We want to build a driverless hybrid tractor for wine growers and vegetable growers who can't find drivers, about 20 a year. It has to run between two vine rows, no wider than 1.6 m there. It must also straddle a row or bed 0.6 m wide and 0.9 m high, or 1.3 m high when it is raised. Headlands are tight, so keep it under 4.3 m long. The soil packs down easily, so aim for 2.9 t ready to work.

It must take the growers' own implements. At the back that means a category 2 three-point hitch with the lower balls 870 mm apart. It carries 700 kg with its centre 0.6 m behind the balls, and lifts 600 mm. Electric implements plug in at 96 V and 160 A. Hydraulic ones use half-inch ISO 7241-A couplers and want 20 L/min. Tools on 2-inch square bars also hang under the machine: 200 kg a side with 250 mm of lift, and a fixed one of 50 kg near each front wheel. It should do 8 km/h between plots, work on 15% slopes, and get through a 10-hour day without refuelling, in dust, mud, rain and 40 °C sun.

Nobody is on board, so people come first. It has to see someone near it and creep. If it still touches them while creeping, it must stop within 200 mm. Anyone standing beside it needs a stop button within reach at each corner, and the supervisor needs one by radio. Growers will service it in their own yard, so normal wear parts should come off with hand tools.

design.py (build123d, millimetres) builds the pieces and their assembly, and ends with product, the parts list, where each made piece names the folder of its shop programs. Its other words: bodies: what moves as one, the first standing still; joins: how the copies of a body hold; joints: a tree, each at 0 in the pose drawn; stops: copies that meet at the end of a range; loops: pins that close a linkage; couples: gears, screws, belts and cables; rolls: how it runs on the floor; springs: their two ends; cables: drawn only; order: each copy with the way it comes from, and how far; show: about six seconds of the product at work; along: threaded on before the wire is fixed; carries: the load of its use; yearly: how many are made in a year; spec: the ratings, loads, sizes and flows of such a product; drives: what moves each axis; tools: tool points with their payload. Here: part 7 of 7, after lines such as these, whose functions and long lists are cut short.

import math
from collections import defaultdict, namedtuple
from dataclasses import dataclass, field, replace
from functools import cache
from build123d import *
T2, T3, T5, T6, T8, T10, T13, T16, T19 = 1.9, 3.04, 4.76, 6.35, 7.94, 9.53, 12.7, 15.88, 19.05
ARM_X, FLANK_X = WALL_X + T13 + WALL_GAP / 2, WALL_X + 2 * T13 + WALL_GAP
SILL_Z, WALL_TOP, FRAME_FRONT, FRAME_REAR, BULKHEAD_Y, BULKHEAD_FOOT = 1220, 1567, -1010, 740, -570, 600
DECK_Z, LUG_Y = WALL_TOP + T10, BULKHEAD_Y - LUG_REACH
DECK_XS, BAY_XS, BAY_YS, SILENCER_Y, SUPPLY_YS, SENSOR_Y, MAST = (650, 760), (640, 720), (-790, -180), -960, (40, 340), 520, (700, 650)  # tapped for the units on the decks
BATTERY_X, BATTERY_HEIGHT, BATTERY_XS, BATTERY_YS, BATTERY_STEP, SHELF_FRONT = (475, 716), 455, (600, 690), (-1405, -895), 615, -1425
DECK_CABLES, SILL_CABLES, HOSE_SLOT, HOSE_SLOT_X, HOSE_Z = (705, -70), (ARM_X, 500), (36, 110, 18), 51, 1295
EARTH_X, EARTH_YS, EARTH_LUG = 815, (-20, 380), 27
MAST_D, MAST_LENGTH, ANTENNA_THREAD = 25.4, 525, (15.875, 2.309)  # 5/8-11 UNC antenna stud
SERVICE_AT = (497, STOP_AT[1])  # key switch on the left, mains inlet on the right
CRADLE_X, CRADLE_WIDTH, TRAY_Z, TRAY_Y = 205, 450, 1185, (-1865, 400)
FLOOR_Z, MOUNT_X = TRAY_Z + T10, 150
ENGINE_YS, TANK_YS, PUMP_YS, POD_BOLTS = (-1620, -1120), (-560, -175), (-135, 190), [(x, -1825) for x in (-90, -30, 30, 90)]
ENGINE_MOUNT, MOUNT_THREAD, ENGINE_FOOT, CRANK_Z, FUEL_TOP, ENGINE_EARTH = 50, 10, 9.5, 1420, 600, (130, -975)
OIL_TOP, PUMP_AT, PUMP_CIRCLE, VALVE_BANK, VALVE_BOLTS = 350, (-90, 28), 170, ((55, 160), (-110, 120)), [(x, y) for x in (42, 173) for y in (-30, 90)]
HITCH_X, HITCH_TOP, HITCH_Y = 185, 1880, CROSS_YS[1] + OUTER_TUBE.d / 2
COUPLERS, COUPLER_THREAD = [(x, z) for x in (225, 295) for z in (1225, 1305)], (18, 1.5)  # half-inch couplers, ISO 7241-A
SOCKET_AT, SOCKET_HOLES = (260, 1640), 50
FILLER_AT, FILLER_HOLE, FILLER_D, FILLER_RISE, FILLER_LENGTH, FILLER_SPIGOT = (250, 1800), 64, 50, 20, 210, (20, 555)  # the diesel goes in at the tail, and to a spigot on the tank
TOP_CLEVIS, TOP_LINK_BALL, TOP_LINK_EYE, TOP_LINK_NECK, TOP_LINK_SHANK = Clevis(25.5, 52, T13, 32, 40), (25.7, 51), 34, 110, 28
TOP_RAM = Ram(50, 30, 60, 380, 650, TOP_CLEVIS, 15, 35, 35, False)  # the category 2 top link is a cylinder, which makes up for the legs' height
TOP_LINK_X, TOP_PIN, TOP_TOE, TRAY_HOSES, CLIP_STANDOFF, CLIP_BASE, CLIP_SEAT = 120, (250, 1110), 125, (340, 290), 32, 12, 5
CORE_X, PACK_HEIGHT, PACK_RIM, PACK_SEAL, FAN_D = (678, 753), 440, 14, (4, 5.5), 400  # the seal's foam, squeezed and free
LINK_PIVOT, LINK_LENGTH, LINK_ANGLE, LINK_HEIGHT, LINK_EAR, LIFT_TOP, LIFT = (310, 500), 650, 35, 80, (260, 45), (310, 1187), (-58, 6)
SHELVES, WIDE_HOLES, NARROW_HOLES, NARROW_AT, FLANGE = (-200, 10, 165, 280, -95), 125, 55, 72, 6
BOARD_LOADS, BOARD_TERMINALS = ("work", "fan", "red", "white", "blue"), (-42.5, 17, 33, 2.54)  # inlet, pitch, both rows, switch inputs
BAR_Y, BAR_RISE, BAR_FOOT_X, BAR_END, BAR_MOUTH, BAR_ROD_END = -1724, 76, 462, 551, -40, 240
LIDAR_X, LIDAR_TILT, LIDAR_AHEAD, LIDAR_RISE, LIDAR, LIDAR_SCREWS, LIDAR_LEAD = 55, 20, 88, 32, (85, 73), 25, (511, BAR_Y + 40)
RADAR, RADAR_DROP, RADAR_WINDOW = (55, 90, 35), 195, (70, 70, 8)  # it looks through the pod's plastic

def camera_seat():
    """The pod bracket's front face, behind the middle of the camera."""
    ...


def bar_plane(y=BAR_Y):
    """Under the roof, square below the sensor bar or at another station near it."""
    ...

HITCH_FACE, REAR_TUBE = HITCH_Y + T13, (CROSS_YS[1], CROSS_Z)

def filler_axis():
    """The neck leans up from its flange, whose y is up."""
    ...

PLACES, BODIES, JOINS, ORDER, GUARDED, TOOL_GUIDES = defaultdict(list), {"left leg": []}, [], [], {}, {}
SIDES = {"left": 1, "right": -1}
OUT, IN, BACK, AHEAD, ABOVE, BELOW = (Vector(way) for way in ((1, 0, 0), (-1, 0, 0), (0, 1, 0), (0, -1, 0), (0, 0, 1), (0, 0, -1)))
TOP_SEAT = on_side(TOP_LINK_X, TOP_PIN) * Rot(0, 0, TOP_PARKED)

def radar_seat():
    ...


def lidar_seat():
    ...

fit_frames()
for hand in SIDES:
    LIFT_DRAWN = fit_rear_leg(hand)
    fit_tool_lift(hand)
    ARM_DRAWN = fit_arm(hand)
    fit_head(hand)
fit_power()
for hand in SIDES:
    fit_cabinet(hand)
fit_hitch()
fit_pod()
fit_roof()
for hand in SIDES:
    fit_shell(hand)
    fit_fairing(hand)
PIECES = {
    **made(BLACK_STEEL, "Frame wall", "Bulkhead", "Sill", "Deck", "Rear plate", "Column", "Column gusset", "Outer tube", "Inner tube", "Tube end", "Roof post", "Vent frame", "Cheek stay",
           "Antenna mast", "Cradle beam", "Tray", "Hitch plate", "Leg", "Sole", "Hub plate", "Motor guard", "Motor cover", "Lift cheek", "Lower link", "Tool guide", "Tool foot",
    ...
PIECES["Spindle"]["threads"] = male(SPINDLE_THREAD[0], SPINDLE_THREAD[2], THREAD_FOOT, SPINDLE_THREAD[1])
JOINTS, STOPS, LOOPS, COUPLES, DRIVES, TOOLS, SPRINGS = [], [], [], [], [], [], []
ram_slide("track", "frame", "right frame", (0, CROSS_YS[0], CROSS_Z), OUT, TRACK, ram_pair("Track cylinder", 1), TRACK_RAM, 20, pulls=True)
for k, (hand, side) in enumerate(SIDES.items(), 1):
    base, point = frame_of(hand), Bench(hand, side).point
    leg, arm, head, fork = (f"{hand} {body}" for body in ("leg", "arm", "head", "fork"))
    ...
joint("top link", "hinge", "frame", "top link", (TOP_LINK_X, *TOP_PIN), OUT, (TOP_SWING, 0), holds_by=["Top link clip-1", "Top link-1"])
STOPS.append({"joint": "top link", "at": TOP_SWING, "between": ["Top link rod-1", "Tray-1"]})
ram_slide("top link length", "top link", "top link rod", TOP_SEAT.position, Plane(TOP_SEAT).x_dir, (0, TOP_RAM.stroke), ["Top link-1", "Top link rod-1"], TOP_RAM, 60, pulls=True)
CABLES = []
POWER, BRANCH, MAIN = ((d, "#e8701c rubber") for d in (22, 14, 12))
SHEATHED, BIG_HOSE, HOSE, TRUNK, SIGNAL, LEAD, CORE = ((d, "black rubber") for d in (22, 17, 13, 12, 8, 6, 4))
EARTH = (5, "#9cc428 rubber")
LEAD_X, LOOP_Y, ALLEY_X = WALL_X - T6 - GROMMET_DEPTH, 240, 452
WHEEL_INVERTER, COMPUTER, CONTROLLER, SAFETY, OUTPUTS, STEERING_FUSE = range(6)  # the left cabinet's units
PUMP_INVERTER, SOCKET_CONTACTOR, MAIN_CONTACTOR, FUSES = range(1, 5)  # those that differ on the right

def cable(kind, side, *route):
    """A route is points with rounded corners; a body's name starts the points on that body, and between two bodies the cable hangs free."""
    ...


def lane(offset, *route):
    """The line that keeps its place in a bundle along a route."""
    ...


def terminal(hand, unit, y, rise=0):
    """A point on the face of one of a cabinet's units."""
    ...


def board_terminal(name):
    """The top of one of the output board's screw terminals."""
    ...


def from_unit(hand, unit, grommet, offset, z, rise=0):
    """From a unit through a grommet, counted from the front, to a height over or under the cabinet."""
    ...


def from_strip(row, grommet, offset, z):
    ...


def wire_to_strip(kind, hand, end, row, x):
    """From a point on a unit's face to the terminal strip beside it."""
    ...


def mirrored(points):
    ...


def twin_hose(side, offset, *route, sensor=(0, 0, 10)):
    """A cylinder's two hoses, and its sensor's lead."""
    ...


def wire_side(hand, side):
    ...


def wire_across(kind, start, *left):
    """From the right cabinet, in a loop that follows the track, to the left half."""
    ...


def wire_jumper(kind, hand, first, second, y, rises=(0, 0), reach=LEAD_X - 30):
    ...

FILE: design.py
def wire_cabinets():
    for kind, unit, y, rises in ((POWER, MAIN_CONTACTOR, 528, (20, -20)), (POWER, MAIN_CONTACTOR, 503, (20, -20)), (BRANCH, SOCKET_CONTACTOR, 618, (20, -20)), (BRANCH, PUMP_INVERTER, 548, (-30, 30)),
                                 (BRANCH, WHEEL_INVERTER, 600, (-30, 50))):
        wire_jumper(kind, "right", FUSES, unit, y, rises, LEAD_X - 28 + 45 * (kind == POWER))
    for unit, y, rise, row, x in ((PUMP_INVERTER, 650, 30, 6, 470), (SOCKET_CONTACTOR, 670, -25, 11, 490), (MAIN_CONTACTOR, 470, -25, 9, 470), (FUSES, 640, -30, 13, 490)):
        wire_to_strip(LEAD, "right", terminal("right", unit, y, rise), row, x)
    for kind, unit, y, rise, row, x in ((LEAD, COMPUTER, 642, 30, 6, 490), (SIGNAL, CONTROLLER, 680, -25, 11, 515), (TRUNK, SAFETY, 525, -25, 11, 470)):
        wire_to_strip(kind, "left", terminal("left", unit, y, rise), row, x)
    for k, name in enumerate(("inlet", *BOARD_LOADS)):
        wire_to_strip(CORE if k else LEAD, "left", board_terminal(name), 13, 503 - 7 * k)
    wire_jumper(LEAD, "left", CONTROLLER, COMPUTER, 630, (-15, 15), LEAD_X + 45)
    start, end = board_terminal("inputs"), terminal("left", CONTROLLER, 630, 35)
    cable(LEAD, 1, "frame", start, (LEAD_X + 25, start.Y, start.Z), (LEAD_X + 25, end.Y, end.Z), end)


def wire_power():
    battery, supply, front = BATTERY_YS[1] + BATTERY_STEP - 23, SUPPLY_YS[1] - 20, SUPPLY_YS[0] + 20
    cable(POWER, -1, "right frame", *from_unit("right", FUSES, 1, (8, -12), 2020), (632, 545, 2020), (632, 0, 1930), (632, battery, 1930))  # battery, plus and minus
    cable(POWER, -1, "right frame", *from_unit("right", FUSES, 1, (8, 12), 2045), (660, 570, 2045), (660, 0, 1960), (660, battery, 1960))
    cable(LEAD, -1, "right frame", *from_strip(10, 2, (18, 18), 2070), (690, 540, 2070), (690, 0, 1990), (690, battery, 1990))  # battery manager
    for kind, x, z in ((POWER, 632, 1930), (POWER, 660, 1960), (LEAD, 690, 1990)):  # from module to module
        cable(kind, -1, "right frame", (x, BATTERY_YS[0] + BATTERY_STEP + 23, z), (x, BATTERY_YS[1] - 23, z))
    cable(LEAD, -1, "right frame", *from_strip(9, 2, (12, -12), 2035), (785, 520, 2035), (785, BAY_YS[1], 1800), (785, BAY_YS[1], 1610), (sum(BAY_XS) / 2 + 26, BAY_YS[1], 1610))  # sounder
    cable(MAIN, -1, "right frame", (650, front, 1640), (650, battery, 1640))  # charger
    (x, z), (hole_x, hole_y) = SERVICE_AT, DECK_CABLES
    cable(SIGNAL, -1, "right frame", (x, FRAME_REAR + T6, z), (x, 630, z), (ARM_X + 28, 590, z - 20), (ARM_X + 28, 500, z - 20), (ARM_X + 28, 500, 1548), (hole_x, hole_y, 1548), (hole_x, hole_y, 1640), (hole_x, front, 1640))  # mains
    cable(LEAD, 1, "frame", *from_strip(1, 2, (18, 0), z), (x, 700, z), (x, FRAME_REAR + T6, z))  # key station
    lug_x, lug_z = EARTH_X - EARTH_LUG, DECK_Z + 3
    cable(EARTH, -1, "right frame", (lug_x, EARTH_YS[0], lug_z), (740, EARTH_YS[0], lug_z), (740, EARTH_YS[0], 1620), (740, front, 1620))
    bond = [(lug_x, EARTH_YS[1], lug_z), (755, EARTH_YS[1], lug_z), (755, EARTH_YS[1] - 15, 1965), (LEAD_X + 20, EARTH_YS[1] - 15, 1965), (LEAD_X + 20, LOOP_Y, 1965)]
    cable(EARTH, 1, "right frame", *mirrored(bond), "frame", *bond[::-1])
    x, y = CRADLE_X + ENGINE_EARTH[0] - EARTH_LUG, ENGINE_EARTH[1]
    cable(EARTH, 1, "frame", (x, y, FLOOR_Z + 3), (x - 60, y, FLOOR_Z + 3), (x - 60, y, 1300), (x - 60, -1040, 1300))  # engine's strap
    starter = [(660, front, 1740), (660, -60, 1740), (660, -60, 1870), (420, -60, 1870), (420, -760, 1870), (400, -1060, 1760), (400, -1150, 1450), (CRADLE_X + 150, -1200, 1450), (CRADLE_X + 150, -1270, 1450)]
    for way, finish in ((1, "#c0281e rubber"), (-1, "black rubber")):
        cable((14, finish), 1, "frame", *lane((8 * way, 0, 0), *starter))

    pump = (CRADLE_X + PUMP_AT[0], PUMP_AT[1])
    wire_across(POWER, from_unit("right", FUSES, 1, (-14, 0), 2073, -28), (CRADLE_X, -320, 2000), (CRADLE_X, -1200, 2000), (CRADLE_X, -1615, 1880), (CRADLE_X, -1615, CRANK_Z + 210))  # generator
    wire_across(MAIN, from_unit("right", FUSES, 2, (-18, -6), 1993), (LEAD_X + 30, LOOP_Y, 1995), (LEAD_X + 30, 385, 1995), (680, 385, 1995), (680, 385, 1700), (680, supply, 1700))  # auxiliary supply
    wire_across(POWER, from_unit("right", PUMP_INVERTER, 0, (0, 13), 2025), (*pump, 1950), (*pump, FLOOR_Z + 640))  # pump motor
    wire_across(POWER, from_unit("right", FUSES, 0, (-18, 0), 2050), (LEAD_X - 12, LOOP_Y, 2050), *from_unit("left", WHEEL_INVERTER, 0, (-12, 16), 2050, 65)[::-1])  # left bus
    wire_across(TRUNK, from_strip(12, 2, (0, -18), 2089), (LEAD_X, LOOP_Y, 2089), *from_strip(13, 2, (0, 16), 2089)[::-1])  # 24 V and CAN
    wire_across(TRUNK, from_strip(8, 0, (17, -8), 2007), (LEAD_X - 18, LOOP_Y, 2007), *from_unit("left", SAFETY, 0, (-18, -8), 2007)[::-1])  # stop circuit
    wire_across(POWER, from_unit("right", SOCKET_CONTACTOR, 2, (0, 12), 2107, 25), (300, 160, 2107), (300, 290, 2107), (300, 290, 1740), (SOCKET_AT[0], 290, SOCKET_AT[1]), (SOCKET_AT[0], HITCH_FACE, SOCKET_AT[1]))
    cable(MAIN, 1, "frame", *from_strip(11, 2, (0, -14), 2020), (640, 560, 2020), (640, 440, 1720), (640, supply, 1720))  # 24 V
    fan = (sum(BAY_YS) / 2, DECK_Z + 225)
    cable(SIGNAL, 1, "frame", *from_strip(10, 2, (12, 20), 2040), (630, 570, 2040), (630, 0, 2040), (520, -300, 2000), (520, *fan), (CORE_X[0] - 100, *fan))

def wire_signals():
    antenna, receiver = Vector(MAST[0] + 30, MAST[1], DECK_Z + MAST_LENGTH + 1), DECK_Z + 45
    cable(LEAD, 1, "frame", antenna, (antenna.X, antenna.Y, 1720), (730, SENSOR_Y + 20, 1720), (730, SENSOR_Y + 20, receiver))
    across = [(755, 345, 1940), (LEAD_X + 40, 345, 1940), (LEAD_X + 40, LOOP_Y, 1940)]
    cable(LEAD, 1, "right frame", *mirrored([antenna, (antenna.X, antenna.Y, 1940), *across]), "frame", *across[:0:-1], (730, 345, 1940), (730, SENSOR_Y - 20, 1800), (730, SENSOR_Y - 20, receiver))
    cable(LEAD, 1, "frame", *from_unit("left", COMPUTER, 1, (18, -14), 1998), (685, SENSOR_Y, 1998), (685, SENSOR_Y, receiver))
    cable(LEAD, -1, "right frame", *from_strip(11, 2, (-18, 18), 2005), (480, 715, 2005), (685, 590, 2005), (685, SENSOR_Y, 1900), (685, SENSOR_Y, DECK_Z + 60))  # radio
    bar, hole, bracket = bar_plane().location, bar_plane(LIDAR_LEAD[1]).location * Pos(LIDAR_LEAD[0], 0), lidar_seat()
    cable(LEAD, 1, "frame", *from_unit("left", COMPUTER, 1, (-14, -10), 2135), (425, -1200, 2120), *((hole * Pos(0, 0, rise)).position for rise in (-70, 40)),
          *((bar * Pos(*point)).position for point in ((470, 19.5, BAR_RISE), (170, 19.5, BAR_RISE), (120, 19.5, 35), (-40, 0, 35), (-80, -70, 35))),
          *((bracket * Pos(*point)).position for point in ((-135, 0, 75), (-90, 0, 10), (-LIDAR[0] / 2, 0, 10))))
    camera, radar = Pos(CRADLE_X, 0, 0) * camera_seat().location, radar_seat() * Pos(-25, 0, RADAR[2])
    cable(LEAD, 1, "frame", *from_unit("left", COMPUTER, 1, (-20, 4), 2135), (400, 300, 2135), (400, -1200, 2110), (280, -1740, 1850), (camera * Pos(0, 0, -125)).position, (camera * Pos(0, 0, -60)).position)
    cable(LEAD, 1, "frame", *from_unit("left", SAFETY, 0, (20, 6), 2120, 30), (385, 300, 2120), (385, -1200, 2095), (290, -1760, 1800), (radar * Pos(0, 0, 70)).position, radar.position)
    bank = VALVE_BANK[1][1]
    cable(TRUNK, 1, "frame", *from_unit("left", CONTROLLER, 2, (-14, 4), 1995), (340, 672, 1995), (352, 175, 1920), (352, 175, 1630), (352, bank, 1630))  # valves
    cable(LEAD, 1, "frame", *from_unit("left", SAFETY, 0, (-4, -18), 1975, 15), (330, 400, 1975), (330, 160, 1920), (330, 160, 1640), (330, bank, 1640))  # dump valve
    cable(SIGNAL, 1, "frame", *from_unit("left", CONTROLLER, 2, (-16, -12), 2010, 15), (395, 620, 2010), (395, 380, 2010), (395, 0, 1810), (395, -900, 1810), (270, -960, 1660), (270, -1040, 1660))  # engine
    cable(LEAD, 1, "frame", *from_unit("left", SAFETY, 0, (12, -14), 1985, 30), (403, 380, 1985), (403, 0, 1825), (395, -880, 1825), (100, -960, 1750), (100, -1000, 1560), (100, -1130, 1560))  # fuel solenoid
    cable(LEAD, 1, "frame", (95, -1300, 1615), (95, -1450, 1615), (125, -1500, 1615), (125, -1540, 1615))  # and on to the generator's contactor


def lay_hoses():
    (inner, outer), (_, rear) = (CRADLE_X + x for x in VALVE_BANK[0]), VALVE_BANK[1]
    pump = Vector(CRADLE_X + PUMP_AT[0], PUMP_AT[1] - 93, FLOOR_Z + OIL_TOP + FLANGE)
    cable(BIG_HOSE, 1, "frame", pump, pump + ABOVE * 70, (inner, pump.Y, pump.Z + 70))
    cooler = (sum(CORE_X) / 2, BAY_YS[1] - 20)
    cable(BIG_HOSE, 1, "frame", (outer, -25, 1590), (outer + 51, -25, 1590), (outer + 51, -25, 1915), (cooler[0], -25, 1915), (*cooler, 1915))
    cable(BIG_HOSE, 1, "frame", (*cooler, 1945), (cooler[0], -15, 1945), (outer + 13, -15, 1945), (outer + 13, 140, 1800), (outer + 13, 140, FLOOR_Z + OIL_TOP))
    for k, (x, z) in enumerate(COUPLERS):
        port, (y, high) = inner + 12 + 28 * (k // 2), ((183, 1600), (202, 1640))[k % 2]
        cable(BIG_HOSE, 1, "frame", (port, rear, high), (port, y, high), (x, y, 1420), (x, y, z), (x, HITCH_Y - 12, z))
    x, y = TRAY_HOSES
    valve = [(TOP_SEAT * Pos(TOP_LINK_NECK + 42, -TOP_RAM.tube / 2 - 22 - out)).position for out in (80, 0)]
    twin_hose(1, (8, 0, 0), "frame", (x, rear, 1590), (x, 193, 1590), (x, 193, 1330), (x, y, 1270), (x, y, 1150), "top link", *valve)
    neck = Plane((FILLER_AT[0], HITCH_FACE, FILLER_AT[1]), IN, BACK).location * filler_axis()
    spigot = Vector(CRADLE_X + FILLER_SPIGOT[0], TANK_YS[1] + 10, FLOOR_Z + FILLER_SPIGOT[1])
    cable((FILLER_D, "black rubber"), 1, "frame", *((neck * Pos(0, 0, z)).position for z in (-45, -115)), spigot + BACK * 100, spigot)
    for x in (55, 70):  # fuel
        cable(SIGNAL, 1, "frame", (x, -490, FLOOR_Z + FUEL_TOP), (x, -490, 1840), (x, -700, 1840), (x, -990, 1730), (x, -990, 1600), (x, -1130, 1600))
    for x, low, high in ((170, 1690, 1930), (225, 1590, 1690)):  # coolant
        cable((32, "black rubber"), 1, "frame", (x, -1040, low), (x, -940, low), (x, -725, high), (CORE_X[0], -725, high))


for hand, side in SIDES.items():
    wire_side(hand, side)
wire_cabinets()
wire_power()
wire_signals()
lay_hoses()


def both(**moves):
    return {f"{hand} {name.replace('_', ' ')}": value for hand in SIDES for name, value in moves.items()}


product = {
    "name": "Autonomous hybrid vineyard tractor",
    "yearly": 20,
    "pieces": PIECES,
    "bodies": BODIES,
    "joins": JOINS,
    "joints": JOINTS,
    "stops": STOPS,
    "loops": LOOPS,
    "couples": COUPLES,
    "springs": SPRINGS,
    "drives": DRIVES,
    "tools": TOOLS,
    "rolls": {"along": [0, -1, 0], "wheels": [[f"{hand} {end} wheel", f"{end.title()} tyre-{k}"] for k, hand in enumerate(SIDES, 1) for end in ("rear", "front")]},
    "cables": CABLES,
    "order": ORDER,
    "show": [
        {"move": {"roll": 500, "track": -200, **both(height=300, arm=12.6)}, "seconds": 2},
        {"move": {"roll": 1400, "top link": -80, "top link length": 280, **both(hitch=LIFT[0], tool_lift=300)}, "seconds": 2},
        {"move": {"roll": 1900, "track": 400, "top link": 0, "top link length": 0, **both(height=0, arm=0, hitch=0, tool_lift=0)}, "seconds": 2},
        {"move": {"left steering": 60, "right steering": 45}, "seconds": 1.5},
        {"move": {"track": 0, **both(steering=0)}, "light": True, "seconds": 1.5},
    ],
    # With that load 610 behind the raised balls, a fifth of its mass stays on the front wheels, each rear tyre carries 1610 kg, and it tips backward on 22 degrees, or 17 at full height.
    # 17.4 kNm hold the nose down, against 13.5 from the peak drive and 14.8 from the brakes in reverse. Raised by over 200, it keeps to rated torque, 5 degrees of slope and 0.8 km/h in reverse.
    "carries": [{"on": ["Link ball-1", "Link ball-2"], "newtons": 7000}],
    "spec": {"grams": 2900000, "size": [3800, 1790, None], "volts": 96},
}
